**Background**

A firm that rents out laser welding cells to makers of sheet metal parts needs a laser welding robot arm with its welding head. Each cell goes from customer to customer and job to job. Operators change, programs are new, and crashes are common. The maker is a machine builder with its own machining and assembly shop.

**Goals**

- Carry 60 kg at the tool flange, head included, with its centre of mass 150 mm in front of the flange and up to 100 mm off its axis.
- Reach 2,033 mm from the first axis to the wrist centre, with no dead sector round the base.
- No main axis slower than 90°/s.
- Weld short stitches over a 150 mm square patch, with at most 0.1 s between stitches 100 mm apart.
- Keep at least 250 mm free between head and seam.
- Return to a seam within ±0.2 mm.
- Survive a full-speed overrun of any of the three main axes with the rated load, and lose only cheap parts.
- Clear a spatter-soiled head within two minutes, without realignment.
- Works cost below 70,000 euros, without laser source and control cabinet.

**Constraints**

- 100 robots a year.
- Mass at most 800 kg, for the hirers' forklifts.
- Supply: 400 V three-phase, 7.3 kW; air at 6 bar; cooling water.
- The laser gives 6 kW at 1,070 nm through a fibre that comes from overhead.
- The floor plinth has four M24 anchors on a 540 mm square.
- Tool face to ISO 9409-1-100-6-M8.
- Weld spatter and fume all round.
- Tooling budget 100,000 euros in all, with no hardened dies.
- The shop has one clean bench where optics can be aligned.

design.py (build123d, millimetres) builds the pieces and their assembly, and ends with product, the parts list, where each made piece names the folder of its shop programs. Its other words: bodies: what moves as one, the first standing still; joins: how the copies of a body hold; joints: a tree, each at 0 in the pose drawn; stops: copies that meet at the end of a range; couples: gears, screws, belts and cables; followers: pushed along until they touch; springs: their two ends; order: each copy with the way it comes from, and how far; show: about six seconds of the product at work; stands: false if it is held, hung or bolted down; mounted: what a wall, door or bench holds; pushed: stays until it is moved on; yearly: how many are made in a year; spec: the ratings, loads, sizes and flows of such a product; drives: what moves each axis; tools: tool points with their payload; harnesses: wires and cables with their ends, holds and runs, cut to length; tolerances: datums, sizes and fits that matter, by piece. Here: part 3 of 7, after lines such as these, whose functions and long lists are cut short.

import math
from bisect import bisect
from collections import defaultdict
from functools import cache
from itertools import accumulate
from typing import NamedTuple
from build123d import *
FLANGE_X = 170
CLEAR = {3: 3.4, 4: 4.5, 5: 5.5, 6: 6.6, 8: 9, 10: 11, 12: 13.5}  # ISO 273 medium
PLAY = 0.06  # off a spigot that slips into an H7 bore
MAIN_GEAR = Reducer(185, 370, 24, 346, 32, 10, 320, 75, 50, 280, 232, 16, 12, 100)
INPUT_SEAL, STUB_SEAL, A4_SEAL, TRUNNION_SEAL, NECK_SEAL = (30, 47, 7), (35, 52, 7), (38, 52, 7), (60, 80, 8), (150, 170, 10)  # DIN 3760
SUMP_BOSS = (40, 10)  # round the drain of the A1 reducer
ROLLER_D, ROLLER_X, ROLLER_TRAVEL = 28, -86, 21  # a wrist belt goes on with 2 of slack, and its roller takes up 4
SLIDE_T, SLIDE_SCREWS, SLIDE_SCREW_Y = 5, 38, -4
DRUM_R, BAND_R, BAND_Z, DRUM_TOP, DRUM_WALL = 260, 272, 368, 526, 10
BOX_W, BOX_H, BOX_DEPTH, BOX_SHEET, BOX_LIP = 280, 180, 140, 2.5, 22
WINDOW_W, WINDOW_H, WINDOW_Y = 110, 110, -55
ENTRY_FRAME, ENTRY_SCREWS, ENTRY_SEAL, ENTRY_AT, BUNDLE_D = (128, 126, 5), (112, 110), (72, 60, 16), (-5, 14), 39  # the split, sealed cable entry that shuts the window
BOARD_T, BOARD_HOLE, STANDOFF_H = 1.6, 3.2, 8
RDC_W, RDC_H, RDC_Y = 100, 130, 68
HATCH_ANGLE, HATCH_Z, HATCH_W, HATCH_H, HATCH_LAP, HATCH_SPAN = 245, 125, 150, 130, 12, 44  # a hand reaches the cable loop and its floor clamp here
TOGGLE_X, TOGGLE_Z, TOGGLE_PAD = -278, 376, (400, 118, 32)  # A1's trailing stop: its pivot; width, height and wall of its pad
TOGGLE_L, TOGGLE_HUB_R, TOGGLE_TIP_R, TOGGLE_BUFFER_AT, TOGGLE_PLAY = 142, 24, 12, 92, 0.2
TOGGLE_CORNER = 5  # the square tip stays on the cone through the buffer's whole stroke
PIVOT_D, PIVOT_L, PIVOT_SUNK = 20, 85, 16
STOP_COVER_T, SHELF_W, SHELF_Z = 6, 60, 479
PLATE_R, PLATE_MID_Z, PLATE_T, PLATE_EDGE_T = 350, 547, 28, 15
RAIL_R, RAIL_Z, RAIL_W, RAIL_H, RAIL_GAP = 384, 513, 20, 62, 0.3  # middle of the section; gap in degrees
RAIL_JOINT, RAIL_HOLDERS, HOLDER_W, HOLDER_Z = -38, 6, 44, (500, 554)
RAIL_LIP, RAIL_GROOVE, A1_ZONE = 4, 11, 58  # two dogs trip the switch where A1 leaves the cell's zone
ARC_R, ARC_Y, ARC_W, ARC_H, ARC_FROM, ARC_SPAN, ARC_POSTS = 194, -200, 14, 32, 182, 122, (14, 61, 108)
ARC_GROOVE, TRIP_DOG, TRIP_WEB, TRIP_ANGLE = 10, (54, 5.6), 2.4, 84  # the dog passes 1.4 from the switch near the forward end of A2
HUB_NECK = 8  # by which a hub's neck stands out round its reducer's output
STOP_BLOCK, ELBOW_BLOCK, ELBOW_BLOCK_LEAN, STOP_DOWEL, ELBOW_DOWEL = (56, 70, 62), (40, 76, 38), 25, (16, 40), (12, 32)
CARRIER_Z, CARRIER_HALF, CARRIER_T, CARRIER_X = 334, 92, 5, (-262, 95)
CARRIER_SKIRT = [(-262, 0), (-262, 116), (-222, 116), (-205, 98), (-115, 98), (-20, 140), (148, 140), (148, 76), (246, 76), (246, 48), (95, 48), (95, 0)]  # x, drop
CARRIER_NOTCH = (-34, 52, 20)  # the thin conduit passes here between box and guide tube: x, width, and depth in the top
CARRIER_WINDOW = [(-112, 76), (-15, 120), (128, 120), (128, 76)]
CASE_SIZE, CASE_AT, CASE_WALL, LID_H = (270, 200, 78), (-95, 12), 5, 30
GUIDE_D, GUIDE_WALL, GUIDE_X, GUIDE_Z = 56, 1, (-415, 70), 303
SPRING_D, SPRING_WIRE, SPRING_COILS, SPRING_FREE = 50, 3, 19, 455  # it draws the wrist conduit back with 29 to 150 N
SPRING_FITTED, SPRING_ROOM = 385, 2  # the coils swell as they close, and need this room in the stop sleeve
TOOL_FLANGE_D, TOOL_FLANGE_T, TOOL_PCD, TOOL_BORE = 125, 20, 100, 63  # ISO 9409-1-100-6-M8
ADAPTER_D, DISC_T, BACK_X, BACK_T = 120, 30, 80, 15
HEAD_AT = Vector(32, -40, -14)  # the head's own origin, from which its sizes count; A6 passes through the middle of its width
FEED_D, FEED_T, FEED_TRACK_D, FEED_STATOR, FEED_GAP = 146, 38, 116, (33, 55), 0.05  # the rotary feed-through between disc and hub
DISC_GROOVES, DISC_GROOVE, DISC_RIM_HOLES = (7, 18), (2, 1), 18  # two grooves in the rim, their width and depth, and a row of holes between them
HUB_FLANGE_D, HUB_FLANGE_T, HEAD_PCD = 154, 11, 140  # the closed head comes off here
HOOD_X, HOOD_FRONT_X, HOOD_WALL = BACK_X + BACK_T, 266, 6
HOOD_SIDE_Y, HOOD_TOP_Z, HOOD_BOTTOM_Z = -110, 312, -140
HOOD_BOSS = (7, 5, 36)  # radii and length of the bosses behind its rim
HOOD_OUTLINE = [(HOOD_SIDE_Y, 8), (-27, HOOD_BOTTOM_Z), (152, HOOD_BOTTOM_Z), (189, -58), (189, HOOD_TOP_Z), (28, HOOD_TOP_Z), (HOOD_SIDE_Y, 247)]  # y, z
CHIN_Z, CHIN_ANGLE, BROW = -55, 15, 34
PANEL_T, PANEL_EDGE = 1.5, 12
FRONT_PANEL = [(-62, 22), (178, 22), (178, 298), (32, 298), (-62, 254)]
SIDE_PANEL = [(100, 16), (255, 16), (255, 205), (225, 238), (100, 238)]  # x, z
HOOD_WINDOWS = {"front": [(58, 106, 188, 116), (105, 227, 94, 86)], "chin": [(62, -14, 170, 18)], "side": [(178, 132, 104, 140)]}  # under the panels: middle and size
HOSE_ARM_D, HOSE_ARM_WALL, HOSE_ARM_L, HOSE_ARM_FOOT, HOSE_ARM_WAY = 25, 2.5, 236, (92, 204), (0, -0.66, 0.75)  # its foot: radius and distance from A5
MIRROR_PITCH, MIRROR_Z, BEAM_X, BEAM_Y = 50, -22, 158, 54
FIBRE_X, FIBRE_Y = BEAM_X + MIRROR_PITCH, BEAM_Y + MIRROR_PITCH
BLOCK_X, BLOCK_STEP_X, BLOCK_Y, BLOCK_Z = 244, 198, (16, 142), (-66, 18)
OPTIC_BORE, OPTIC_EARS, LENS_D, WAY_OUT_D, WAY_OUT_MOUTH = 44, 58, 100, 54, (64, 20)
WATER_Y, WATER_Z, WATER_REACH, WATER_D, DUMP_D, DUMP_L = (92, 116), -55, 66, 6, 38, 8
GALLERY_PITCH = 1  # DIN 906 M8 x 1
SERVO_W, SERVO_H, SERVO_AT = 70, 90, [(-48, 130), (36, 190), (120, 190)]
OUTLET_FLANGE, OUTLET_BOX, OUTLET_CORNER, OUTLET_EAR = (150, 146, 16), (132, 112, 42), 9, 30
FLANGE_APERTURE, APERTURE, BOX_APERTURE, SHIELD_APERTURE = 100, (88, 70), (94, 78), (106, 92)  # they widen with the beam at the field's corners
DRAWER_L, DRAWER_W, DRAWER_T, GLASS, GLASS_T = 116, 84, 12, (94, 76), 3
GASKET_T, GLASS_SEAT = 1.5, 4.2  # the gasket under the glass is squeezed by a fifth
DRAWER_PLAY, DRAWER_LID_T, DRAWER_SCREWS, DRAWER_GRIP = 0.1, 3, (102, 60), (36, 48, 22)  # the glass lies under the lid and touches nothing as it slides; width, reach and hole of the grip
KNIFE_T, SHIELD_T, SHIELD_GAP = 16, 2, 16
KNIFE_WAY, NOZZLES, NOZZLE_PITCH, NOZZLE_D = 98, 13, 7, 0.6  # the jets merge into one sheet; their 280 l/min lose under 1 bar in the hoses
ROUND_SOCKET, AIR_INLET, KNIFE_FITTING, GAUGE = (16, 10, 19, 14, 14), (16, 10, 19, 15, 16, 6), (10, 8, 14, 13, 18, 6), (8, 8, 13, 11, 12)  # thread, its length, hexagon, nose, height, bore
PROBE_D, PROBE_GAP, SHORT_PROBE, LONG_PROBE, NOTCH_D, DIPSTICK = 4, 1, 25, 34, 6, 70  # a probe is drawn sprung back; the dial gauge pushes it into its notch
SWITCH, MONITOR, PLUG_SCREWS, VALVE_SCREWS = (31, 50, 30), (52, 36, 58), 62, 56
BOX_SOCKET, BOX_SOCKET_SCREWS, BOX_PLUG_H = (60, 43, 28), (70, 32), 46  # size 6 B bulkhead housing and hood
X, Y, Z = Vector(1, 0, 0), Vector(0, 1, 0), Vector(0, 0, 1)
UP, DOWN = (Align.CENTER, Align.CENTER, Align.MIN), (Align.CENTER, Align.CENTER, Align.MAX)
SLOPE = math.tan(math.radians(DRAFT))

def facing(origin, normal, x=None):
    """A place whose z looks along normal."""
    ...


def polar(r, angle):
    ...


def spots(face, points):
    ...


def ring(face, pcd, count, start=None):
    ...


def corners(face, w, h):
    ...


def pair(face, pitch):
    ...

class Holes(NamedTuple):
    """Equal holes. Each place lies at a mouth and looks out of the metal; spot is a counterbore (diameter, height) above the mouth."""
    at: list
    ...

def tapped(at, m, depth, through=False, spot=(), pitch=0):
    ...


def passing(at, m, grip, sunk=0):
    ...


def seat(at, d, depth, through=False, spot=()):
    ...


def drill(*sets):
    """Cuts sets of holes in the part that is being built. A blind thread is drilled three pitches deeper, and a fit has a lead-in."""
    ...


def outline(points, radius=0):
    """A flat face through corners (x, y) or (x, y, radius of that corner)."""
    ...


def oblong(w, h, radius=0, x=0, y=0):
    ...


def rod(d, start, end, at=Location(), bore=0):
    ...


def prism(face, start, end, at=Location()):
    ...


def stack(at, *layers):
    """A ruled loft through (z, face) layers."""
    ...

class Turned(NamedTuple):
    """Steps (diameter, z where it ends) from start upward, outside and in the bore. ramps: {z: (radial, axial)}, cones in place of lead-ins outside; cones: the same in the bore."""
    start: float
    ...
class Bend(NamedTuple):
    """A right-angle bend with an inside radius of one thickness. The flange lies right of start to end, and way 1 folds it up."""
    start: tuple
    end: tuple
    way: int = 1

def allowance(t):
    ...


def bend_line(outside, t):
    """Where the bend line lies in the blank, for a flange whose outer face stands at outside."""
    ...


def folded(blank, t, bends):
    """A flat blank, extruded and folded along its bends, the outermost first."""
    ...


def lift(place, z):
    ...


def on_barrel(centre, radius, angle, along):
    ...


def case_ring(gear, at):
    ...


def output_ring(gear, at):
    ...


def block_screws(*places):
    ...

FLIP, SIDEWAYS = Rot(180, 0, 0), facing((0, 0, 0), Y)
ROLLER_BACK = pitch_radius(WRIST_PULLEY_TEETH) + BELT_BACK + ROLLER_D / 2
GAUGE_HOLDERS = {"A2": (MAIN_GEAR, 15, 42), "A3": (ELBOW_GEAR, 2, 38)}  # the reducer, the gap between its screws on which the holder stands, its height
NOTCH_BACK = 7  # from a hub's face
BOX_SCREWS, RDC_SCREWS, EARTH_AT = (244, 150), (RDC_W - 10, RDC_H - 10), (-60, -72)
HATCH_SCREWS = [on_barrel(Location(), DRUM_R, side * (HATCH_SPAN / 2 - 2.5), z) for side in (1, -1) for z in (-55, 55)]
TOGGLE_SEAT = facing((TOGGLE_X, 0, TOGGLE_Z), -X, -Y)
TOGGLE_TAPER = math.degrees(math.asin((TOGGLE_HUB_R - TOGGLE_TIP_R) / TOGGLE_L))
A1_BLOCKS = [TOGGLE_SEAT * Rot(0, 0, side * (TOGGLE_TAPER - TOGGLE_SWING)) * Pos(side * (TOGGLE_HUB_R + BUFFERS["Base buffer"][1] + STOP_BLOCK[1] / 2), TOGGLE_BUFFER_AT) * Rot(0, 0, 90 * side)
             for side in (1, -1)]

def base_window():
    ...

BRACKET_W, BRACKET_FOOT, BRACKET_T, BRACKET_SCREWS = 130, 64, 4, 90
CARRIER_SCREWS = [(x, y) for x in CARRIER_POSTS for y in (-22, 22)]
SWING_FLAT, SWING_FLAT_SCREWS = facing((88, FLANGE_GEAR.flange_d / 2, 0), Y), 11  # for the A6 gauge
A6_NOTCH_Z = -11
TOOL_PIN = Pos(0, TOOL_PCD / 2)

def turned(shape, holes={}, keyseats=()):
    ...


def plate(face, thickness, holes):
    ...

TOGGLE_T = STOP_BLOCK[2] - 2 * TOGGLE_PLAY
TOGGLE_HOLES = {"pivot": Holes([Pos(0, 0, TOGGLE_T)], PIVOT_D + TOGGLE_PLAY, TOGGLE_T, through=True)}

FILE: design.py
def toggle_outline():
    (hx, hy), top = polar(TOGGLE_HUB_R, TOGGLE_TAPER), TOGGLE_L + TOGGLE_TIP_R
    tx = hx - (top - hy) * math.tan(math.radians(TOGGLE_TAPER))
    with BuildSketch() as lever:
        with BuildLine():
            ThreePointArc((-hx, hy), (0, -TOGGLE_HUB_R), (hx, hy))
            Polyline((hx, hy), (tx, top), (-tx, top), (-hx, hy))
        make_face()
        fillet(lever.vertices().group_by(Axis.Y)[-1], TOGGLE_CORNER)
    return lever.face()


def make_trailing_stop():
    return plate(toggle_outline(), TOGGLE_T, TOGGLE_HOLES)


def gauge_holder(joint):
    """Outline, height and holes of a block that stands on a main reducer's flange, under two of its screws; drawn about the reducer's axis."""
    gear, _, height = GAUGE_HOLDERS[joint]
    inner, outer, (x, y) = gear.body_d / 2 + 1, gear.out_d / 2 + HUB_NECK + PROBE_GAP + LONG_PROBE, polar(gear.pcd / 2, 180 / gear.screws)
    return oblong(outer - inner, 2 * round(y + gear.screw), 3, (inner + outer) / 2), height, {
        "screws": Holes(spots(Pos(0, 0, height), [(x, y), (x, -y)]), gear.screw + 0.2, height, through=True),
        "gauge thread": tapped([facing((outer, 0, gear.out_z + NOTCH_BACK - gear.flange_t), X)], 8, outer - inner, True)}


def make_gauge_holder(joint):
    return plate(*gauge_holder(joint))


A6_HOLDER_W, A6_HOLDER_T = 16, 10
A6_GAUGE = facing((FLANGE_X + A6_NOTCH_Z, TOOL_FLANGE_D / 2 + PROBE_GAP + SHORT_PROBE, 0), Y)
A6_HOLDER_HOLES = {"screws": passing(pair(lift(SWING_FLAT, A6_HOLDER_T), SWING_FLAT_SCREWS), 5, A6_HOLDER_T), "gauge thread": tapped([A6_GAUGE], 8, SHORT_PROBE - 1, True)}


def a6_holder_outline():
    """Drawn on the swing housing; it reaches forward over the rim of the tool flange."""
    (x, foot, _), (nose, top, _) = SWING_FLAT.position, A6_GAUGE.position
    under, back = top - SHORT_PROBE + 1, foot + A6_HOLDER_T
    return Pos(0, 0, -A6_HOLDER_W / 2) * outline([(x - 12, foot), (x + 12, foot), (x + 18, under, 8), (nose + 9, under, 2), (nose + 9, top, 1), (nose - 10, top, 3), (nose - 27, back, 8), (x - 12, back, 1)])


def make_a6_gauge_holder():
    return plate(a6_holder_outline(), A6_HOLDER_W, A6_HOLDER_HOLES)


RAIL_SCREW_Y, RAIL_INNER_R = 11, RAIL_R - RAIL_W / 2
HOLDER_H = HOLDER_Z[1] - HOLDER_Z[0]
HOLDER_HOLES = {
    "screw": passing([facing((PLATE_R + 13, 0, PLATE_MID_Z - HOLDER_Z[0]), X)], 6, 13, RAIL_INNER_R - PLATE_R - 13),
    "rail threads": tapped(pair(facing((RAIL_INNER_R, 0, RAIL_Z - HOLDER_Z[0]), X), 2 * RAIL_SCREW_Y), 6, 15),
}


def holder_outline():
    with BuildSketch() as between:
        Circle(RAIL_INNER_R)
        Circle(PLATE_R, mode=Mode.SUBTRACT)
        with Locations((PLATE_R, 0)):
            Rectangle(80, HOLDER_W, mode=Mode.INTERSECT)
    return between.face()


def make_rail_holder():
    return plate(holder_outline(), HOLDER_H, HOLDER_HOLES)


# ================================================================ cam rails, rolled from grooved profile
def grooved(w, h, grooves, lip=0):
    """Corners (outward, up) of a rail's section."""
    face = w / 2 - lip
    foot = [(w / 2, -h / 2), (w / 2, 8 - h / 2), (face, 11 - h / 2)] if lip else [(face, -h / 2)]
    return [(-w / 2, -h / 2), *foot, *(p for z in grooves for p in ((face, z - 2), (face - 3, z - 2), (face - 3, z + 2), (face, z + 2))), (face, h / 2), (-w / 2, h / 2)]


RAIL_SECTION, ARC_SECTION = grooved(RAIL_W, RAIL_H, (-RAIL_GROOVE, RAIL_GROOVE, 2 * RAIL_GROOVE), RAIL_LIP), grooved(ARC_W, ARC_H, (-ARC_GROOVE, ARC_GROOVE))
RAIL_SCREWS = [Rot(0, 0, 360 * k / RAIL_HOLDERS) * facing((RAIL_INNER_R + 9, y, 0), X) for k in range(RAIL_HOLDERS // 2 + 1) for y in (-RAIL_SCREW_Y, RAIL_SCREW_Y)][1:-1]
RAIL_FACE_R, ARC_FACE_R = RAIL_R + RAIL_W / 2 - RAIL_LIP, ARC_R + ARC_W / 2
RING_DOG_SCREW, TRIP_SCREW = (on_barrel(Location(), face + TRIP_WEB, 0, 4.5) for face in (RAIL_FACE_R, ARC_FACE_R))

RING_DOG_ANGLES = [180 - A1_ZONE, 180 + A1_ZONE]
RAIL_HOLES = {"screws": passing(RAIL_SCREWS, 6, 10, 7),
              "dog threads": tapped([Rot(0, 0, (angle - RAIL_JOINT) % 180) * FLIP * lift(RING_DOG_SCREW, -TRIP_WEB) for angle in RING_DOG_ANGLES], 3, 8)}
ARC_HOLES = {"screws": passing([on_barrel(Location(), ARC_R + 0.5, a, 0) for a in ARC_POSTS], 6, ARC_W / 2 + 1, ARC_W / 2),
             "dog thread": tapped([Rot(0, 0, TRIP_ANGLE) * lift(TRIP_SCREW, -TRIP_WEB)], 3, 8)}


def rolled(points, radius, start, span, holes):
    with BuildPart() as rail:
        revolve(Rot(0, 0, start) * (Plane.XZ * Pos(radius, 0) * outline(points)), Axis.Z, span)
        drill(*holes.values())
    return rail.part


def make_cam_ring_half():
    return rolled(RAIL_SECTION, RAIL_R, RAIL_GAP / 2, 180 - RAIL_GAP, RAIL_HOLES)


def make_cam_arc():
    return rolled(ARC_SECTION, ARC_R, 0, ARC_SPAN, ARC_HOLES)


# ================================================================ sheet metal
class Sheet(NamedTuple):
    blank: Face
    thickness: float
    bends: list = []
    holes: dict = {}  # drilled and tapped after bending


def pierce(places, d):
    with Locations(*[(at.position.X, at.position.Y) if isinstance(at, Location) else at for at in places]):
        Circle(d / 2, mode=Mode.SUBTRACT)


def formed(sheet):
    with BuildPart() as piece:
        add(folded(sheet.blank, sheet.thickness, sheet.bends))
        if sheet.holes:
            drill(*sheet.holes.values())
    return piece.part


RDC_SEAT, ENTRY_SEAT = Pos(RDC_Y, 0, BOX_SHEET), Pos(WINDOW_Y, 0, BOX_SHEET)
EARTH_SEAT, LUG_T, EARTH_WASHER = Pos(*EARTH_AT, BOX_SHEET), 1, (5.3, 10, 0.6)  # DIN 6798 A
CLINCH_HOLE = 6.4  # for an M5 self-clinching nut
LID_SCREWS = [(x, way * (BOX_H / 2 + BOX_LIP - 8)) for x in (-115, 0, 115) for way in (1, -1)]
PANEL_SHEET, MOTOR_SOCKET_AT, MOTOR_SOCKET, MOTOR_SOCKET_SCREWS = 4, (-60, 30), (112, 35), (130, 32)  # size 24 B bulkhead housing
ROUND_SOCKETS = {"data": (70, -45), "range": (28, -45), "tool": (-20, -45), "air": (-60, -45), "gas": (-100, -45)}


def connector_box_sheet():
    t, half = BOX_SHEET, allowance(BOX_SHEET) / 2
    x, y = bend_line(BOX_W / 2, t), bend_line(BOX_H / 2, t)
    a, b = x - half - 0.5, y - half - 0.5
    lip = y + BOX_DEPTH - 4 * t + 2 * half
    w, top, side, seam = BOX_W / 2, lip + half + BOX_LIP - t, x + half + BOX_DEPTH - 2 * t, BOX_H / 2 - t - 0.5
    with BuildSketch() as blank:
        Rectangle(2 * a, 2 * lip)
        Rectangle(2 * (x + BOX_LIP), 2 * b)
        for turn in (0, 180):  # past the reliefs the walls widen, and close the corners to a seam of 0.5
            add(Rot(0, 0, turn) * outline([(-w, y + half + 0.5), (w, y + half + 0.5), (w, top), (-w, top)]))
            add(Rot(0, 0, turn) * outline([(x + half + 0.5, -seam), (side, -seam), (side, seam), (x + half + 0.5, seam)]))
        add(base_window(), mode=Mode.SUBTRACT)
        pierce(corners(Location(), *BOX_SCREWS), CLEAR[6])
        pierce(corners(RDC_SEAT, *RDC_SCREWS), CLEAR[3])
        pierce([EARTH_SEAT, *corners(ENTRY_SEAT, *ENTRY_SCREWS)], CLEAR[5])
    bends = [Bend((-w, -lip), (w, -lip), -1), Bend((w, lip), (-w, lip), -1), Bend((-a, -y), (a, -y)), Bend((a, y), (-a, y)), Bend((x, -b), (x, b)), Bend((-x, b), (-x, -b))]
    return Sheet(blank.face(), t, bends, {"nut holes": Holes(spots(Pos(0, 0, BOX_DEPTH), LID_SCREWS), CLINCH_HOLE, t, through=True)})


def connector_panel_sheet():
    top = Pos(0, 0, PANEL_SHEET)
    with BuildSketch() as blank:
        RectangleRounded(BOX_W, BOX_H + 2 * BOX_LIP, 6)
        with Locations(MOTOR_SOCKET_AT):
            RectangleRounded(*MOTOR_SOCKET, 3, mode=Mode.SUBTRACT)
        pierce(LID_SCREWS, CLEAR[5])
    return Sheet(blank.face(), PANEL_SHEET, [], {"housing threads": tapped(corners(top * Pos(*MOTOR_SOCKET_AT), *MOTOR_SOCKET_SCREWS), 4, PANEL_SHEET, True),
                                                 "socket threads": tapped(spots(top, ROUND_SOCKETS.values()), 16, PANEL_SHEET, True)})


BRACKET_UPRIGHT = [(65, 22), (112, 26), (130, 50), (130, 84), (95, 90), (56, 107), (20, 135), (0, 160), (-28, 152), (-65, 90)]  # x and height of its corners; its top follows the link's hub
GUARD_UPRIGHT = [(65, 46), (-65, 46)]
BRACKET_CLAMP, GUARD_CLAMP, SWITCH_AT, SWITCH_TILT = (22, 91), (-50, 28), (2, 62), 35
BRACKET_FEET = pair(Pos(0, 12, BRACKET_T), BRACKET_SCREWS)
SWITCH_SEAT = facing((SWITCH_AT[0], BRACKET_T - BRACKET_FOOT / 2, SWITCH_AT[1]), Y, -X) * Rot(0, 0, SWITCH_TILT)


def angle_sheet(upright, cut=(), holes={}):
    """A foot with two screw holes, and an upright along its -y edge."""
    t, w = BRACKET_T, BRACKET_W / 2
    line = -bend_line(BRACKET_FOOT / 2, t)
    flat = lambda x, height: (x, line - bend_line(height, t))
    with BuildSketch() as blank:
        add(outline([(-w, BRACKET_FOOT / 2), (w, BRACKET_FOOT / 2), *(flat(*p) for p in upright)], 6))
        pierce([*BRACKET_FEET, *(flat(*p) for p in cut)], CLEAR[8])
    return Sheet(blank.face(), t, [Bend((-w, line), (w, line))], holes)


def shoulder_bracket_sheet():
    return angle_sheet(BRACKET_UPRIGHT, [BRACKET_CLAMP], {"switch threads": tapped(pair(SWITCH_SEAT, 20), 4, BRACKET_T, True)})


def slot_guard_sheet():
    return angle_sheet(GUARD_UPRIGHT, [GUARD_CLAMP])


CASE_FEET, CASE_FOOT_H = (200, 130), 10
GUIDE_CLAMPS = [facing((x, -CARRIER_HALF, GUIDE_Z), -Y, Z) for x in (-190, 32)]
RESERVE_CLAMP = facing((-242, -CARRIER_HALF, GUIDE_Z - 62), -Y, Z)


def box_carrier_sheet():
    """A channel, open downward; its blank lies with the top face on z = thickness."""
    t, (x0, x1) = CARRIER_T, CARRIER_X
    line = bend_line(CARRIER_HALF, t)
    flat = lambda points, way: [(x, way * (line + bend_line(drop, t))) for x, drop in points]
    with BuildSketch() as blank:
        add(outline(flat(CARRIER_SKIRT[1:-1], -1) + flat(CARRIER_SKIRT[1:-1], 1)[::-1], 4))
        add([outline(flat(CARRIER_WINDOW, way), 8) for way in (1, -1)], mode=Mode.SUBTRACT)
        x, w, depth = CARRIER_NOTCH
        add(outline([(x + w / 2, depth - CARRIER_HALF, 6), (x - w / 2, depth - CARRIER_HALF, 6), *flat([(x + u, CARRIER_WINDOW[0][1] + 1) for u in (-w / 2, w / 2)], -1)]), mode=Mode.SUBTRACT)
        pierce(CARRIER_SCREWS + flat([(at.position.X, CARRIER_Z + t - at.position.Z) for at in (*GUIDE_CLAMPS, RESERVE_CLAMP)], -1), CLEAR[8])
    return Sheet(blank.face(), t, [Bend((x0, -line), (x1, -line), -1), Bend((x1, line), (x0, line), -1)], {"box threads": tapped(corners(Pos(*CASE_AT, t), *CASE_FEET), 5, t, True)})


HUB_SCREWS = ring(Location(), TOOL_PCD, 6)
HUB_DOWEL, HEAD_DOWEL = Pos(*polar(TOOL_PCD / 2, 15)), Pos(-HEAD_PCD / 2, 0)


STOP_COVER = lift(TOGGLE_SEAT, STOP_BLOCK[2])
A1_SWITCH_SEAT = facing((-RAIL_FACE_R - 43, 0, SHELF_Z), Z, -Y)  # it is set in its slots so that the dogs pass 1.4 from its nose
SWITCH_SHIFT, SWITCH_WASHER = 4, (4.3, 9, 0.8)  # each way; ISO 7089


def stop_cover_sheet():
    """It ties the trailing stop's pivot to both blocks; a shelf reaches out under the cam ring for the A1 switch."""
    t, w, switch = STOP_COVER_T, SHELF_W / 2, STOP_COVER.inverse() * A1_SWITCH_SEAT
    line = bend_line(SHELF_Z - TOGGLE_Z, t)
    side = [(36, -22), (190, 8), (190, 82), (w, 82), (w, line + bend_line(switch.position.Z + SWITCH[1] / 2 + 4, t))]
    with BuildSketch() as blank:
        add(outline(side + [(-x, y) for x, y in side[::-1]], 6))
        pierce([STOP_COVER.inverse() * at for at in block_screws(*A1_BLOCKS)], CLEAR[12])
        pierce([(0, 0)], PIVOT_D + TOGGLE_PLAY)
        with Locations(*pair(Pos(0, line + bend_line(switch.position.Z, t)), 20)):
            SlotCenterToCenter(2 * SWITCH_SHIFT, CLEAR[4], 90, mode=Mode.SUBTRACT)
    return Sheet(blank.face(), t, [Bend((w, line), (-w, line))])


def roller_slide_sheet():
    middle = SLIDE_SCREW_Y - ROLLER_BACK + ROLLER_TRAVEL / 2
    with BuildSketch() as blank:
        add(oblong(SLIDE_SCREWS + 16, 57, 6, y=-17.5))
        with Locations(*pair(Pos(0, middle), SLIDE_SCREWS)):
            SlotCenterToCenter(ROLLER_TRAVEL, CLEAR[5], 90, mode=Mode.SUBTRACT)
    return Sheet(blank.face(), SLIDE_T, [], {"roller thread": tapped([Pos(0, 0, SLIDE_T)], 6, SLIDE_T, True)})


def make_stop_cover():
    return formed(stop_cover_sheet())


def make_roller_slide():
    return formed(roller_slide_sheet())


HATCH_COVER_HOLES = {"screws": passing([lift(at, BOX_SHEET) for at in HATCH_SCREWS], 5, BOX_SHEET)}


def make_hatch_cover():
    w, h = BOX_SHEET, HATCH_H / 2 + HATCH_LAP
    return rolled([(0, -h), (w, -h), (w, h), (0, h)], DRUM_R, -HATCH_SPAN / 2, HATCH_SPAN, HATCH_COVER_HOLES)


def make_connector_box():
    return formed(connector_box_sheet())


def make_connector_panel():
    return formed(connector_panel_sheet())


def make_shoulder_bracket():
    return formed(shoulder_bracket_sheet())


def make_slot_guard():
    return formed(slot_guard_sheet())


def make_box_carrier():
    with BuildPart() as carrier:
        add(formed(box_carrier_sheet()))
        with Locations((CARRIER_NOTCH[0], -CARRIER_HALF, 0)):
            Box(CARRIER_NOTCH[1], 5 * CARRIER_T, 5 * CARRIER_T, mode=Mode.SUBTRACT)
    return carrier.part


def tube(d, wall, length):
    with BuildPart() as piece:
        with BuildSketch():
            Circle(d / 2)
            Circle(d / 2 - wall, mode=Mode.SUBTRACT)
        extrude(amount=length)
    return piece.part


def make_hose_arm():
    return tube(HOSE_ARM_D, HOSE_ARM_WALL, HOSE_ARM_L)


def make_guide_tube():
    return tube(GUIDE_D, GUIDE_WALL, GUIDE_X[1] - GUIDE_X[0])


def make_return_spring():
    return make_sleeve(SPRING_D - 2 * SPRING_WIRE, SPRING_D, SPRING_FITTED)


# ================================================================ equipment box on the arm: a stock enclosure, drilled to order
CASE_L, CASE_W, CASE_H = CASE_SIZE
CASE_RIM, CASE_BOSS = Pos(0, 0, CASE_H) * FLIP, 15
CASE_SCREWS, CONVERTER, CONVERTER_SCREWS = (CASE_L - 24, CASE_W - 24), (130, 98, 38), 146
CASE_FRONT = facing((CASE_L / 2 - SLOPE * CASE_H / 2, 0, CASE_H / 2), (1, 0, -SLOPE))
CASE_INLET, VALVE_SEAT, CASE_OUTLET = spots(CASE_FRONT, [(-42, -8), (28, 1), (71, -12)])
CASE_HOLES = {
    "lid threads": tapped(corners(Pos(0, 0, CASE_H), *CASE_SCREWS), 6, 14),
    "foot screws": passing(corners(Pos(0, 0, CASE_WALL), *CASE_FEET), 5, CASE_WALL + CASE_FOOT_H),
    "converter threads": tapped(pair(Pos(0, 0, CASE_WALL), CONVERTER_SCREWS), 4, CASE_WALL, True),
    "valve threads": tapped(pair(VALVE_SEAT * Rot(0, 0, 90), VALVE_SCREWS), 5, CASE_WALL, True),
    "inlet threads": tapped(corners(CASE_INLET, *BOX_SOCKET_SCREWS), 4, CASE_WALL + 2, True),
    "inlet leads": Holes([CASE_INLET], 32, CASE_WALL, through=True),
    "valve leads": Holes([VALVE_SEAT], 12, CASE_WALL, through=True),
    "socket threads": tapped([CASE_OUTLET], 16, CASE_WALL + 7, True),
}
LID_HOLES = {"screws": passing(corners(Pos(0, 0, 19), *CASE_SCREWS), 6, 19, LID_H - 19)}


def case_outline(inset):
    return oblong(CASE_L - 2 * inset, CASE_W - 2 * inset, 14 - inset)


def case_body(height):
    """A drafted block with its rim on z = 0."""
    with BuildPart() as body:
        add(stack(Location(), (0, case_outline(0)), (height, case_outline(SLOPE * height))))
        fillet(body.edges().group_by(Axis.Z)[-1], 5)
    return body.part


def case_room(height):
    """Its inside, which leaves a boss in each corner."""
    def cross(inset):
        x, y = CASE_L / 2 - inset, CASE_W / 2 - inset
        return outline([p for u, v in ((1, 1), (-1, 1), (-1, -1), (1, -1)) for p in ((u * x, v * (y - CASE_BOSS)), (u * (x - CASE_BOSS), v * (y - CASE_BOSS)), (u * (x - CASE_BOSS), v * y))[::u * v]], 6)

    with BuildPart() as room:
        add(stack(Location(), (0, cross(CASE_WALL)), (height - CASE_WALL, cross(CASE_WALL + SLOPE * (height - CASE_WALL)))))
        fillet(room.edges().group_by(Axis.Z)[-1], 3)
    return room.part


def footed_case():
    with BuildPart() as case:
        add(CASE_RIM * case_body(CASE_H))
        with Locations(*corners(Location(), *CASE_FEET)):
            Cone(9, 11, CASE_FOOT_H, align=DOWN)
    return case.part


def make_equipment_box():
    with BuildPart() as case:
        add(footed_case())
        add(CASE_RIM * case_room(CASE_H), mode=Mode.SUBTRACT)
        drill(*CASE_HOLES.values())
    return case.part


def make_equipment_lid():
    with BuildPart() as lid:
        add(case_body(LID_H))
        add(case_room(LID_H), mode=Mode.SUBTRACT)
        drill(*LID_HOLES.values())
    return lid.part


# ================================================================ scanner head
AHEAD = facing((0, 0, 0), X)  # in the head: z runs along A6
ADAPTER_DISC = Turned(-6, [(TOOL_BORE - PLAY, 0), (ADAPTER_D, DISC_T)], [(40, DISC_T - 6), (TOOL_BORE, DISC_T)])
ADAPTER_DISC_HOLES = {
    "rim holes": Holes([on_barrel(Location(), ADAPTER_D / 2, 360 * (k + 0.5) / DISC_RIM_HOLES, sum(DISC_GROOVES) / 2) for k in range(DISC_RIM_HOLES)], 3, 3),
    "flange screws": passing(ring(Pos(0, 0, 20), TOOL_PCD, 6, 0), 8, 20, DISC_T - 20),
    "hub threads": tapped([lift(at, DISC_T) for at in HUB_SCREWS], 8, 20),
    "pin hole": Holes([TOOL_PIN * FLIP], 8, 7, "fit"),
    "hub dowel": seat(lift(HUB_DOWEL, DISC_T), 6, 10),
}
HUB_X, HUB_FRONT_X = DISC_T + FEED_T, BACK_X + HEAD_AT.X
ADAPTER_HUB = Turned(HUB_X - 5, [(TOOL_BORE - PLAY, HUB_X), (ADAPTER_D, HUB_FRONT_X - HUB_FLANGE_T), (HUB_FLANGE_D, HUB_FRONT_X), (TOOL_BORE - PLAY, HUB_FRONT_X + 5)], [(52, HUB_FRONT_X + 5)])
HUB_BACK, HUB_ON_PLATE = Pos(0, 0, HUB_FRONT_X - HUB_FLANGE_T), Pos(-HEAD_AT.Y, -HEAD_AT.Z)
CLIP_EYE = (-12, 0, 6)
ADAPTER_HUB_HOLES = {
    "screws": passing([lift(at, HUB_FRONT_X - 16) for at in HUB_SCREWS], 8, HUB_FRONT_X - 16 - HUB_X, 16),
    "head screws": passing(ring(HUB_BACK * FLIP, HEAD_PCD, 6), 6, HUB_FLANGE_T),
    "rotor dowel": seat(lift(HUB_DOWEL, HUB_X) * FLIP, 6, 11),
    "head dowel": seat(lift(HEAD_DOWEL, HUB_FRONT_X), 6, HUB_FLANGE_T, True),
}


def make_adapter_disc():
    width, depth = DISC_GROOVE
    with BuildPart() as disc:
        add(turned(ADAPTER_DISC, ADAPTER_DISC_HOLES))
        with BuildSketch(Plane.XZ), Locations(*((ADAPTER_D / 2, z) for z in DISC_GROOVES)):
            Rectangle(2 * depth, width)
        revolve(axis=Axis.Z, mode=Mode.SUBTRACT)
    return disc.part


def make_adapter_hub():
    return turned(ADAPTER_HUB, ADAPTER_HUB_HOLES)


def inset(points, by):
    """The corners of a convex outline, counter-clockwise, moved inward."""
    ways = [(Vector(b) - Vector(a)).normalized() for a, b in zip(points, points[1:] + points[:1])]
    moves = [Z.cross(a + b) * (by / (1 + a.dot(b))) for a, b in zip(ways[-1:] + ways, ways)]
    return [(round(x + m.X, 1), round(y + m.Y, 1)) for (x, y), m in zip(points, moves)]


def hood_wall(k):
    """The drafted outer face on edge k of the hood's outline, from its first corner; y runs back along the edge."""
    (y0, z0), (y1, z1) = HOOD_OUTLINE[k], HOOD_OUTLINE[(k + 1) % len(HOOD_OUTLINE)]
    return facing((HOOD_X, y0, z0), Vector(0, z1 - z0, y0 - y1).normalized() + X * SLOPE)


HOOD_ROOF, HOOD_SOLE, HOOD_FRONT = Pos(0, 0, HOOD_TOP_Z), facing((BEAM_X, BEAM_Y, HOOD_BOTTOM_Z), -Z), lift(AHEAD, HOOD_FRONT_X)
HOOD_SIDE = hood_wall(6) * Pos(-HOOD_X, -HOOD_OUTLINE[6][1])  # x and y on it are the head's x and z
HOOD_JAW = facing((HOOD_FRONT_X, 0, CHIN_Z), (1, 0, -math.tan(math.radians(CHIN_ANGLE))))
HOOD_FACETS = [*(hood_wall(k) for k in (0, 2, 3, 5, 6)), HOOD_FRONT, HOOD_JAW, facing((HOOD_FRONT_X, HOOD_SIDE_Y, HOOD_OUTLINE[6][1] - BROW), (1, -0.9, 1))]
HOOD_SCREWS = inset(HOOD_OUTLINE, 9) + [(HOOD_SIDE_Y + 9, 128), (HOOD_OUTLINE[3][0] - 9, 128)]
HOOD_DOWELS = [(HOOD_SIDE_Y + 9, 70), (HOOD_OUTLINE[3][0] - 9, 215)]
CHIN_PANEL = [(-40, -46), (178, -46), (178, 18), (-62, 18)]
PANELS = {"front": (HOOD_FRONT, FRONT_PANEL), "chin": (HOOD_FRONT, CHIN_PANEL), "side": (HOOD_SIDE, SIDE_PANEL)}
EDGE_SCREWS = {"front": [(-50, 105), (-50, 176), (166, 104), (166, 190), (58, 34), (100, 286)], "chin": [(62, 6), (66, -34)], "side": [(112, 146), (243, 104)]}
PANEL_SCREWS = {name: inset(points, PANEL_EDGE) + EDGE_SCREWS.get(name, []) for name, (_, points) in PANELS.items()}
FIBRE_SEAT, KNOB_AT = HOOD_ROOF * Pos(FIBRE_X, FIBRE_Y), (206, 36)
BROW_SOCKETS = spots(hood_wall(5), [(66, -24), (96, -36)])
MONITOR_SEAT, BUNDLE_SEAT = hood_wall(5) * Pos(66, -122), hood_wall(3) * Pos(115, -330) * Rot(0, 0, 180)
BUNDLE_MOUTH, BUNDLE_GRIP, BUNDLE_STEM = facing((0, 165, 26), Y), 50, 46  # a clamp grips the conduit this far above its gland, on a stem this long
BUNDLE_CLAMP = facing((BUNDLE_SEAT * lift(BUNDLE_MOUTH, BUNDLE_GRIP)).position - X * BUNDLE_STEM, X)
MAST, MAST_Y, MAST_SCREWS = (46, 64, 6), 158, [(-12, 22), (6, 22), (0, -2)]  # the clamp's bracket: width, foot and thickness
MAST_SEAT = HOOD_ROOF * Pos(BUNDLE_CLAMP.position.X - MAST[1] / 2, MAST_Y) * Rot(0, 0, 90)
WATCH, WATCH_SEAT = (50, 30, 20), facing((HOOD_FRONT_X - HOOD_WALL, 20, 200), -X, Z)  # the head monitor watches the hood's inside for stray light and heat
BROW_W, BROW_FOOT, BROW_T, BROW_SCREWS = 140, 26, 3, [(x, 5) for x in (-46, 0, 46)]  # the head is hoisted onto its adapter by this bracket
BROW_UPRIGHT, BROW_EYE = [(70, 12, 3), (44, 40, 30), (-2, 62, 12), (-14, 122, 18), (-58, 122, 18), (-70, 70, 30)], (-37, 100, 18)  # corners with their radii; the eye and its bore
BROW_SEAT = hood_wall(5) * Pos(BROW_FOOT / 2 + 1, -BROW_W / 2 - 2) * Rot(0, 0, -90)
OUTLET_SCREWS, OUTLET_BOX_SCREWS, KNIFE_SCREWS = (92, 128), (110, 98), (118, 56)  # the outlet's pieces are drawn with z along the beam
HOOD_HOLES = {
    "back threads": tapped([at * FLIP for at in spots(lift(AHEAD, HOOD_X), HOOD_SCREWS)], 5, 13),
    "dowels": Holes([at * FLIP for at in spots(lift(AHEAD, HOOD_X), HOOD_DOWELS)], 6, 11, "fit"),
    "collimator seat": seat(FIBRE_SEAT, OPTIC_BORE, HOOD_WALL + 5, True),
    "collimator threads": tapped(ring(FIBRE_SEAT, OPTIC_EARS, 4), 4, HOOD_WALL + 5, True),
    "bracket threads": tapped(spots(MAST_SEAT, MAST_SCREWS), 6, HOOD_WALL + 2, True),
    "brow threads": tapped(spots(BROW_SEAT, BROW_SCREWS), 5, HOOD_WALL, True),
    "lens seat": seat(HOOD_SOLE, LENS_D, HOOD_WALL + 4, True),
    "outlet threads": tapped(corners(HOOD_SOLE, *OUTLET_SCREWS), 5, HOOD_WALL + 7, True),
    "panel threads": tapped([p for name, (at, _) in PANELS.items() for p in spots(at, PANEL_SCREWS[name])], 3, HOOD_WALL, True),
    "camera thread": tapped([HOOD_SIDE * Pos(*KNOB_AT)], 8, HOOD_WALL, True),
    "socket threads": tapped(BROW_SOCKETS, 16, HOOD_WALL, True),
    "plug threads": tapped(pair(MONITOR_SEAT, PLUG_SCREWS) + pair(BUNDLE_SEAT, PLUG_SCREWS), 4, HOOD_WALL, True),
    "plug leads": Holes([MONITOR_SEAT, BUNDLE_SEAT], 14, HOOD_WALL, through=True),
    "monitor threads": tapped(pair(lift(WATCH_SEAT, -HOOD_WALL) * FLIP, PLUG_SCREWS), 4, HOOD_WALL, True),
}


def faceted(facets, wall=0):
    with BuildPart() as block:
        with Locations((HOOD_X, 0, 0)):
            Box(300, 600, 800, align=(Align.MIN, Align.CENTER, Align.CENTER))
        for at in facets:
            split(bisect_by=Plane(lift(at, -wall)), keep=Keep.BOTTOM)
    return block.part


def hood_room():
    with BuildPart() as room:
        add(faceted([*HOOD_FACETS, hood_wall(1), hood_wall(4)], HOOD_WALL))
        with Locations(*spots(lift(AHEAD, HOOD_X), HOOD_SCREWS + HOOD_DOWELS)):
            Cone(*HOOD_BOSS, align=UP, mode=Mode.SUBTRACT)
    return room.part


def hood_windows(past=1):
    return [prism(oblong(w, h, 8, x, y), -HOOD_WALL - 1, past, PANELS[name][0]) for name, windows in HOOD_WINDOWS.items() for x, y, w, h in windows]


def make_head_hood():
    with BuildPart() as hood:
        add(faceted([*HOOD_FACETS, HOOD_ROOF, HOOD_SOLE]))
        add([hood_room(), *hood_windows()], mode=Mode.SUBTRACT)
        drill(*HOOD_HOLES.values())
    return hood.part


def panel_sheet(name):
    with BuildSketch() as blank:
        add(outline(PANELS[name][1], 2))
        pierce(PANEL_SCREWS[name], CLEAR[3])
        if name == "side":
            pierce([KNOB_AT], CLEAR[8])
    return Sheet(blank.face(), PANEL_T)


def bundle_bracket_sheet():
    """A foot on the hood's roof, and an upright along its -y edge that leans out to the overhead conduit."""
    w, foot, t = MAST[0] / 2, MAST[1] / 2, MAST[2]
    line, (x, _, height) = -bend_line(foot, t), (MAST_SEAT.inverse() * BUNDLE_CLAMP).position
    flat = lambda x, height: (x, line - bend_line(height, t))
    with BuildSketch() as blank:
        add(outline([(-w, foot), (w, foot), flat(w, 30), flat(x + 18, height - 14), flat(x + 18, height + 16), flat(x - 24, height + 16), flat(-w, 50)], 6))
        pierce(MAST_SCREWS, CLEAR[6])
        pierce([flat(x, height)], CLEAR[8])
    return Sheet(blank.face(), t, [Bend((-w, line), (w, line))])


def make_bundle_bracket():
    return formed(bundle_bracket_sheet())


def brow_bracket_sheet():
    w, foot = BROW_W / 2, BROW_FOOT / 2
    line = -bend_line(foot, BROW_T)
    flat = lambda x, height, *radius: (x, line - bend_line(height, BROW_T), *radius)
    with BuildSketch() as blank:
        add(outline([(-w, foot), (w, foot), *(flat(*p) for p in BROW_UPRIGHT)], 4))
        pierce(BROW_SCREWS, CLEAR[5])
        pierce([flat(*BROW_EYE[:2])], BROW_EYE[2])
    return Sheet(blank.face(), BROW_T, [Bend((-w, line), (w, line))])


def make_brow_bracket():
    return formed(brow_bracket_sheet())


def make_panel(name):
    return formed(panel_sheet(name))


BLOCK_SCREWS = [(74, BLOCK_Z[0] + 9), (80, BLOCK_Z[1] - 9), *((BLOCK_Y[1] - 9, z) for z in (BLOCK_Z[0] + 9, BLOCK_Z[1] - 9))]
SERVO_SCREWS = (SERVO_W - 10, SERVO_H - 10)
BLOCK_DOWELS = [(30, -46), (BLOCK_Y[1] - 9, -10)]
HEAD_SOCKETS, WATER_CLIPS = ([at * FLIP for at in spots(Location(), points)] for points in ([(62, 110), (20, 108)], [(140, 230), (170, 230)]))
CLIP_SEAT = Pos(4, -120) * FLIP
WATER_SEATS = [facing((HOOD_X, y, WATER_Z), -X) for y in WATER_Y]
BACK_HOLES = {
    "hub seat": seat(HUB_ON_PLATE * FLIP, TOOL_BORE, 6),
    "hub threads": tapped(ring(HUB_ON_PLATE * FLIP, HEAD_PCD, 6), 6, 10.6),
    "hub dowel": seat(HUB_ON_PLATE * HEAD_DOWEL * FLIP, 6, 10),
    "dowels": Holes(spots(Pos(0, 0, BACK_T), BLOCK_DOWELS + HOOD_DOWELS), 6, 10, "fit"),
    "socket threads": tapped([lift(at, -BACK_T) * FLIP for at in HEAD_SOCKETS], 16, BACK_T, True),
    "water ways": Holes([Pos(y, WATER_Z, BACK_T) for y in WATER_Y], 16, BACK_T, through=True),
    "board threads": tapped([p for at in spots(Pos(0, 0, BACK_T), SERVO_AT) for p in corners(at, *SERVO_SCREWS)], 3, 8),
    "hood screws": passing([at * FLIP for at in spots(Pos(0, 0, 5), HOOD_SCREWS)], 5, BACK_T - 5, 5),
    "block screws": passing([at * FLIP for at in spots(Pos(0, 0, 6), BLOCK_SCREWS)], 6, BACK_T - 6, 6),
    "clip threads": tapped([*WATER_CLIPS, CLIP_SEAT], 4, 8),
}


def make_head_back_plate():
    return plate(outline(HOOD_OUTLINE), BACK_T, BACK_HOLES)


# the beam comes down from the collimator, is folded toward the flange, and leaves over the two scanning mirrors
FOCUS_SEAT = Pos(FIBRE_X, FIBRE_Y, BLOCK_Z[1]) * Rot(0, 0, -40)
GALVO_SEATS = [Pos(BEAM_X, FIBRE_Y, BLOCK_Z[1]) * Rot(0, 0, 90), facing((BLOCK_STEP_X, BEAM_Y, MIRROR_Z), X, Z)]
FOLD_SEAT = facing((FIBRE_X, BLOCK_Y[1], MIRROR_Z), Y)
DUMP_SEATS = [facing((HOOD_X, FIBRE_Y, MIRROR_Z), -X), facing((BEAM_X, BLOCK_Y[0], MIRROR_Z), -Y)]  # behind the scanning mirrors
WAY_OUT = facing((BEAM_X, BEAM_Y, BLOCK_Z[0]), -Z)
GALLERY_END = facing((HOOD_X + WATER_REACH - 4, BLOCK_Y[1], WATER_Z), Y)
MIRROR_REACH, BEAM_WAY, BLOCK_STEP_Y = BLOCK_Z[1] - MIRROR_Z, 36, BEAM_Y + OPTIC_BORE / 2 + 4
UNIT_SCREWS = [p for at in (*GALVO_SEATS, FOLD_SEAT, FOCUS_SEAT) for p in pair(at, OPTIC_EARS)]
LOWEST_SCREW = min(UNIT_SCREWS, key=lambda at: at.position.Z)  # its thread runs out into the mouth of the way out
BLOCK_HOLES = {
    "scanner seats": Holes(GALVO_SEATS, OPTIC_BORE, MIRROR_REACH + 24, "fit"),
    "mirror seat": seat(FOLD_SEAT, OPTIC_BORE, BLOCK_Y[1] - FIBRE_Y + 20),
    "focus seat": seat(FOCUS_SEAT, BEAM_WAY, MIRROR_REACH),
    "dump seats": Holes(DUMP_SEATS, DUMP_D, DUMP_L, "fit"),
    "way to the first mirror": Holes([lift(DUMP_SEATS[0], -DUMP_L)], BEAM_WAY - 2, FIBRE_X - HOOD_X - DUMP_L - 8),
    "way between the mirrors": Holes([lift(DUMP_SEATS[1], -DUMP_L)], BEAM_WAY, FIBRE_Y - BLOCK_Y[0] - DUMP_L - 8),
    "water ports": tapped(WATER_SEATS, 8, 10),
    "plug port": tapped([GALLERY_END], 8, 10, pitch=GALLERY_PITCH),
    "water galleries": Holes(WATER_SEATS, WATER_D, WATER_REACH),
    "cross gallery": Holes([GALLERY_END], WATER_D - 1, BLOCK_Y[1] - WATER_Y[0]),
    "dowels": Holes([at * FLIP for at in spots(lift(AHEAD, HOOD_X), BLOCK_DOWELS)], 6, 11, "fit"),
    "way out": Holes([WAY_OUT], WAY_OUT_D, MIRROR_Z - BLOCK_Z[0] - 2),
    "mouth of the way out": Holes([WAY_OUT], *WAY_OUT_MOUTH),
    "unit threads": tapped([at for at in UNIT_SCREWS if at is not LOWEST_SCREW], 4, 9),
    "lowest unit thread": tapped([LOWEST_SCREW], 4, BLOCK_STEP_X - BEAM_X - WAY_OUT_MOUTH[0] / 2, True),
    "back threads": tapped([at * FLIP for at in spots(lift(AHEAD, HOOD_X), BLOCK_SCREWS)], 6, 14),
}


def optics_block_outline():
    return outline([(HOOD_X, BLOCK_Y[0]), (BLOCK_STEP_X, BLOCK_Y[0]), (BLOCK_STEP_X, BLOCK_STEP_Y), (BLOCK_X, BLOCK_STEP_Y), (BLOCK_X, BLOCK_Y[1]), (HOOD_X, BLOCK_Y[1])])


def make_optics_block():
    return plate(Pos(0, 0, BLOCK_Z[0]) * optics_block_outline(), BLOCK_Z[1] - BLOCK_Z[0], BLOCK_HOLES)

OUTLET_FLANGE_HOLES = {
    "lens seat": seat(FLIP, LENS_D + 8, 6),
    "aperture": Holes([Pos(0, 0, OUTLET_FLANGE[2])], FLANGE_APERTURE, OUTLET_FLANGE[2], through=True),
    "screws": passing(corners(Pos(0, 0, 10), *OUTLET_SCREWS), 5, 10, OUTLET_FLANGE[2] - 10),
    "threads": tapped(corners(Pos(0, 0, OUTLET_FLANGE[2]), *OUTLET_BOX_SCREWS), 5, 10.5),
}
DRAWER_LOCK = facing((24, -OUTLET_BOX[1] / 2, DRAWER_T / 2 + 1), -Y)
OUTLET_GUARD_SEAT, OUTLET_GUARD_T, OUTLET_GUARD_SCREWS = facing((0, -OUTLET_BOX[1] / 2, 0), -Y), 4, [(44, 21), (44, 34)]
OUTLET_GUARD = [(34, 12), (52, 2), (84, 2), (82, 44), (68, 100), (50, 100), (50, 54), (34, 42)]  # it stands out beyond the shields, and meets the fixture first
OUTLET_BOX_HOLES = {
    "screws": passing(corners(Pos(0, 0, OUTLET_BOX[2] - 6), *OUTLET_BOX_SCREWS), 5, OUTLET_BOX[2] - 6, 6),
    "knife threads": tapped(corners(Pos(0, 0, OUTLET_BOX[2]), *KNIFE_SCREWS), 4, 13),
    "side threads": tapped(pair(facing((OUTLET_BOX[0] / 2 - 28, OUTLET_BOX[1] / 2, OUTLET_BOX[2] / 2 + 4), Y, X), 14), 4, 9.5),
    "guard threads": tapped(spots(OUTLET_GUARD_SEAT, OUTLET_GUARD_SCREWS), 4, 9),
    "drawer lock": tapped([DRAWER_LOCK], 5, (OUTLET_BOX[1] - DRAWER_W) / 2, True),
}
TRAY_T = DRAWER_T - DRAWER_LID_T - 2 * DRAWER_PLAY
DRAWER_HOLES = {
    "screws": passing(corners(Pos(0, 0, TRAY_T - 3.5), *DRAWER_SCREWS), 3, TRAY_T - 3.5, 3.5),
    "finger hole": Holes([Pos(DRAWER_GRIP[0] / 2 - DRAWER_GRIP[1] - OUTLET_BOX[0] / 2, 0, TRAY_T)], DRAWER_GRIP[2], TRAY_T, through=True),
}
KNIFE_LIP_Y = 41
KNIFE_PORT = facing((-OUTLET_BOX[0] / 2, KNIFE_LIP_Y + 6, KNIFE_T / 2), -X)
KNIFE_HOLES = {
    "screws": passing(corners(Pos(0, 0, KNIFE_T), *KNIFE_SCREWS), 4, KNIFE_T),
    "air port": tapped([KNIFE_PORT], KNIFE_FITTING[0], 10),
    "gallery": Holes([KNIFE_PORT], 8, 111),
    "nozzles": Holes([facing((NOZZLE_PITCH * (k - NOZZLES // 2), KNIFE_LIP_Y, KNIFE_T / 2), -Y) for k in range(NOZZLES)], NOZZLE_D, 2.5, through=True),
}


def drawer_outline(play=0, past=0):
    front, rear = DRAWER_L / 2 - play, -OUTLET_BOX[0] / 2 - past
    return oblong(front - rear, DRAWER_W - 2 * play, 9, (front + rear) / 2)


def tray_outline():
    """The drawer with its grip, which reaches out behind the outlet flange."""
    w, rear = (DRAWER_W - DRAWER_PLAY) / 2, -OUTLET_BOX[0] / 2
    side = [((DRAWER_L - DRAWER_PLAY) / 2, w, 9), (rear, w, 9), (rear, DRAWER_GRIP[0] / 2, 11), (rear - DRAWER_GRIP[1], DRAWER_GRIP[0] / 2, 16)]
    return outline(side + [(x, -y, r) for x, y, r in side[::-1]])


def glass_outline(play=0):
    return oblong(GLASS[0] + 2 * play, GLASS[1] + 2 * play, 10 + play)


def beam_way(size=APERTURE):
    return oblong(*size, 9)


def drawer_lid_sheet():
    with BuildSketch() as blank:
        add(drawer_outline(0.5))
        add(beam_way(), mode=Mode.SUBTRACT)
    return Sheet(blank.face(), DRAWER_LID_T, [], {"threads": tapped(corners(Pos(0, 0, DRAWER_LID_T), *DRAWER_SCREWS), 3, DRAWER_LID_T, True)})


def knife_outline():
    """A frame that is open on the side to which the air blows."""
    w, h, a, c = OUTLET_BOX[0] / 2, OUTLET_BOX[1] / 2, KNIFE_WAY / 2, OUTLET_CORNER + 3
    return outline([(-w, c - h), (c - w, -h), (-a, -h), (-a, KNIFE_LIP_Y, 5.5), (a, KNIFE_LIP_Y, 5.5), (a, -h), (w - c, -h), (w, c - h), (w, h - c), (w - c, h), (-w, h, 3)])


def outlet_flange_outline():
    w, h, c = OUTLET_FLANGE[0] / 2, OUTLET_FLANGE[1] / 2, 2 * OUTLET_CORNER
    return outline([(-w, c - h), (c - w, -h), (w - 56, -h, 12), (w - 36, -h - OUTLET_EAR), (w, -h - OUTLET_EAR), (w, h - c), (w - c, h), (c - w, h), (-w, h - c)], 5)


def outlet_box_outline():
    w, h, c = OUTLET_BOX[0] / 2, OUTLET_BOX[1] / 2, OUTLET_CORNER
    return outline([(-w, c - h), (c - w, -h), (w - c, -h), (w, c - h), (w, h - c), (w - c, h), (c - w, h), (-w, h - c)])


def make_outlet_flange():
    return plate(outlet_flange_outline(), OUTLET_FLANGE[2], OUTLET_FLANGE_HOLES)


def make_outlet_box():
    with BuildPart() as box:
        extrude(outlet_box_outline(), OUTLET_BOX[2])
        extrude(drawer_outline(past=20), DRAWER_T, mode=Mode.SUBTRACT)
        extrude(beam_way(BOX_APERTURE), OUTLET_BOX[2], mode=Mode.SUBTRACT)
        drill(*OUTLET_BOX_HOLES.values())
    return box.part


def make_glass_drawer():
    with BuildPart() as drawer:
        add(plate(tray_outline(), TRAY_T, DRAWER_HOLES))
        extrude(glass_outline(DRAWER_PLAY), GLASS_SEAT, mode=Mode.SUBTRACT)
        extrude(beam_way(), TRAY_T, mode=Mode.SUBTRACT)
    return drawer.part


def make_drawer_lid():
    return formed(drawer_lid_sheet())


def make_air_knife():
    return plate(knife_outline(), KNIFE_T, KNIFE_HOLES)


def spatter_shield_sheet(lower=False):
    """Pointed blades round the beam: the upper one on three sides, the lower one on two."""
    (a, b), w = (size / 2 for size in SHIELD_APERTURE), OUTLET_BOX[0] / 2
    front = [(a, b, 10), (a, -b - 6, 2), (w, -b + 8, 8), (w, b - 8, 30), (w - 24, b + 16, 30)]
    rear = [(-22, b + 3, 1), (-22, b, 1)] if lower else [(-20, b + 12, 60), (-w + 8, b + 22, 2), (-w, b - 10, 10), (-w, -b + 8, 8), (-a, -b - 6, 2), (-a, b, 10)]
    with BuildSketch() as blank:
        add(outline(front + rear))
        pierce([at for at in KNIFE_HOLES["screws"].at if at.position.X > 0 or not lower], CLEAR[4])
    return Sheet(blank.face(), SHIELD_T)


def make_spatter_shield(lower=False):
    return formed(spatter_shield_sheet(lower))


def outlet_guard_sheet():
    with BuildSketch() as blank:
        add(outline(OUTLET_GUARD, 5))
        pierce(OUTLET_GUARD_SCREWS, CLEAR[4])
    return Sheet(blank.face(), OUTLET_GUARD_T)


def make_outlet_guard():
    return formed(outlet_guard_sheet())


# ================================================================ circuit boards
def bare_board(w, h, screws):
    with BuildPart() as board:
        with BuildSketch():
            Rectangle(w, h)
            pierce(corners(Location(), *screws), BOARD_HOLE)
        extrude(amount=BOARD_T)
    return board.part


def make_resolver_board():
    return bare_board(RDC_W, RDC_H, RDC_SCREWS)


def make_scanner_board():
    return bare_board(SERVO_W, SERVO_H, SERVO_SCREWS)


# ================================================================ bought: reducers and motors inside
def gear_levels(gear):
    """Heights inside a main reducer: spur wheels, rear plate, the two discs, front plate and the case's lip."""
    k = (gear.depth + gear.out_z) / 125
    return [(k * a - gear.depth, k * b - gear.depth) for a, b in ((4, 14), (15, 39), (40, 60), (61, 81), (82, 106), (106, 115))]


def crank_places(gear, turn=0):
    return ring(Location(), 0.54 * gear.out_d, 3, turn)


def reducer_case(gear, back, lip, room):
    """From z = back up to its lip (diameter, z)."""
    with BuildPart() as case:
        revolve(Turned(back, [(gear.body_d - PLAY, 0), (gear.flange_d, gear.flange_t), lip], room).section(), Axis.Z)
        drill(passing(case_ring(gear, Pos(0, 0, gear.flange_t)), gear.screw, gear.flange_t))
    return case.part


def output_threads(gear):
    return Holes(output_ring(gear, Pos(0, 0, gear.out_z)), gear.out_screw, 2 * gear.out_screw + 1)


def make_pin_ring(gear):
    """Open at the back: the spur wheels stand out into the casting's cup, which holds the oil and has the plugs."""
    _, rear, *_, lip = gear_levels(gear)
    return reducer_case(gear, rear[0], (gear.body_d, lip[1]), [(gear.out_d + 0.6, lip[1])])


SUMP_DRAIN = Holes([Pos(0, 0, -MAIN_GEAR.depth - SUMP_BOSS[1]) * FLIP], 16, SUMP_BOSS[1] + 3, through=True)


def make_closed_pin_ring():
    """A1 is driven through its output, so its back is a sump."""
    gear = MAIN_GEAR
    wheels, *_, lip = gear_levels(gear)
    with BuildPart() as case:
        add(reducer_case(gear, -gear.depth, (gear.body_d, lip[1]), [(INPUT_SEAL[0] + 1, wheels[0] - 1), (gear.out_d + 0.6, lip[1])]))
        add(rod(SUMP_BOSS[0], -SUMP_DRAIN.depth, 0, *SUMP_DRAIN.at))
        drill(SUMP_DRAIN)
    return case.part


def make_carrier(gear):
    _, rear, _, _, front, _ = gear_levels(gear)
    with BuildPart() as carrier:
        revolve(Turned(front[0], [(0.89 * gear.out_d, front[1] - 8), (gear.out_d, gear.out_z), (gear.centre_d - PLAY, gear.out_z + 5)]).section(), Axis.Z)
        add([rod(0.89 * gear.out_d, *rear), *(rod(0.18 * gear.out_d, rear[1], front[0], at) for at in crank_places(gear, 60))])
        add([rod(INPUT_SEAL[0] + 1, -gear.depth, gear.out_z + 5), *(rod(0.1 * gear.out_d, -gear.depth, front[1] - 8, at) for at in crank_places(gear))], mode=Mode.SUBTRACT)
        drill(output_threads(gear), Holes([Pos(0, gear.out_pcd / 2, gear.out_z)] * (gear is MAIN_GEAR), 10, gear.out_z - front[0], through=True))
    return carrier.part


def make_main_bearing(gear):
    front = gear_levels(gear)[4]
    return turned(Turned(0, [(gear.out_d + 0.4, front[1] - 8 - front[0])], [(0.89 * gear.out_d + PLAY, front[1] - 8 - front[0])]))
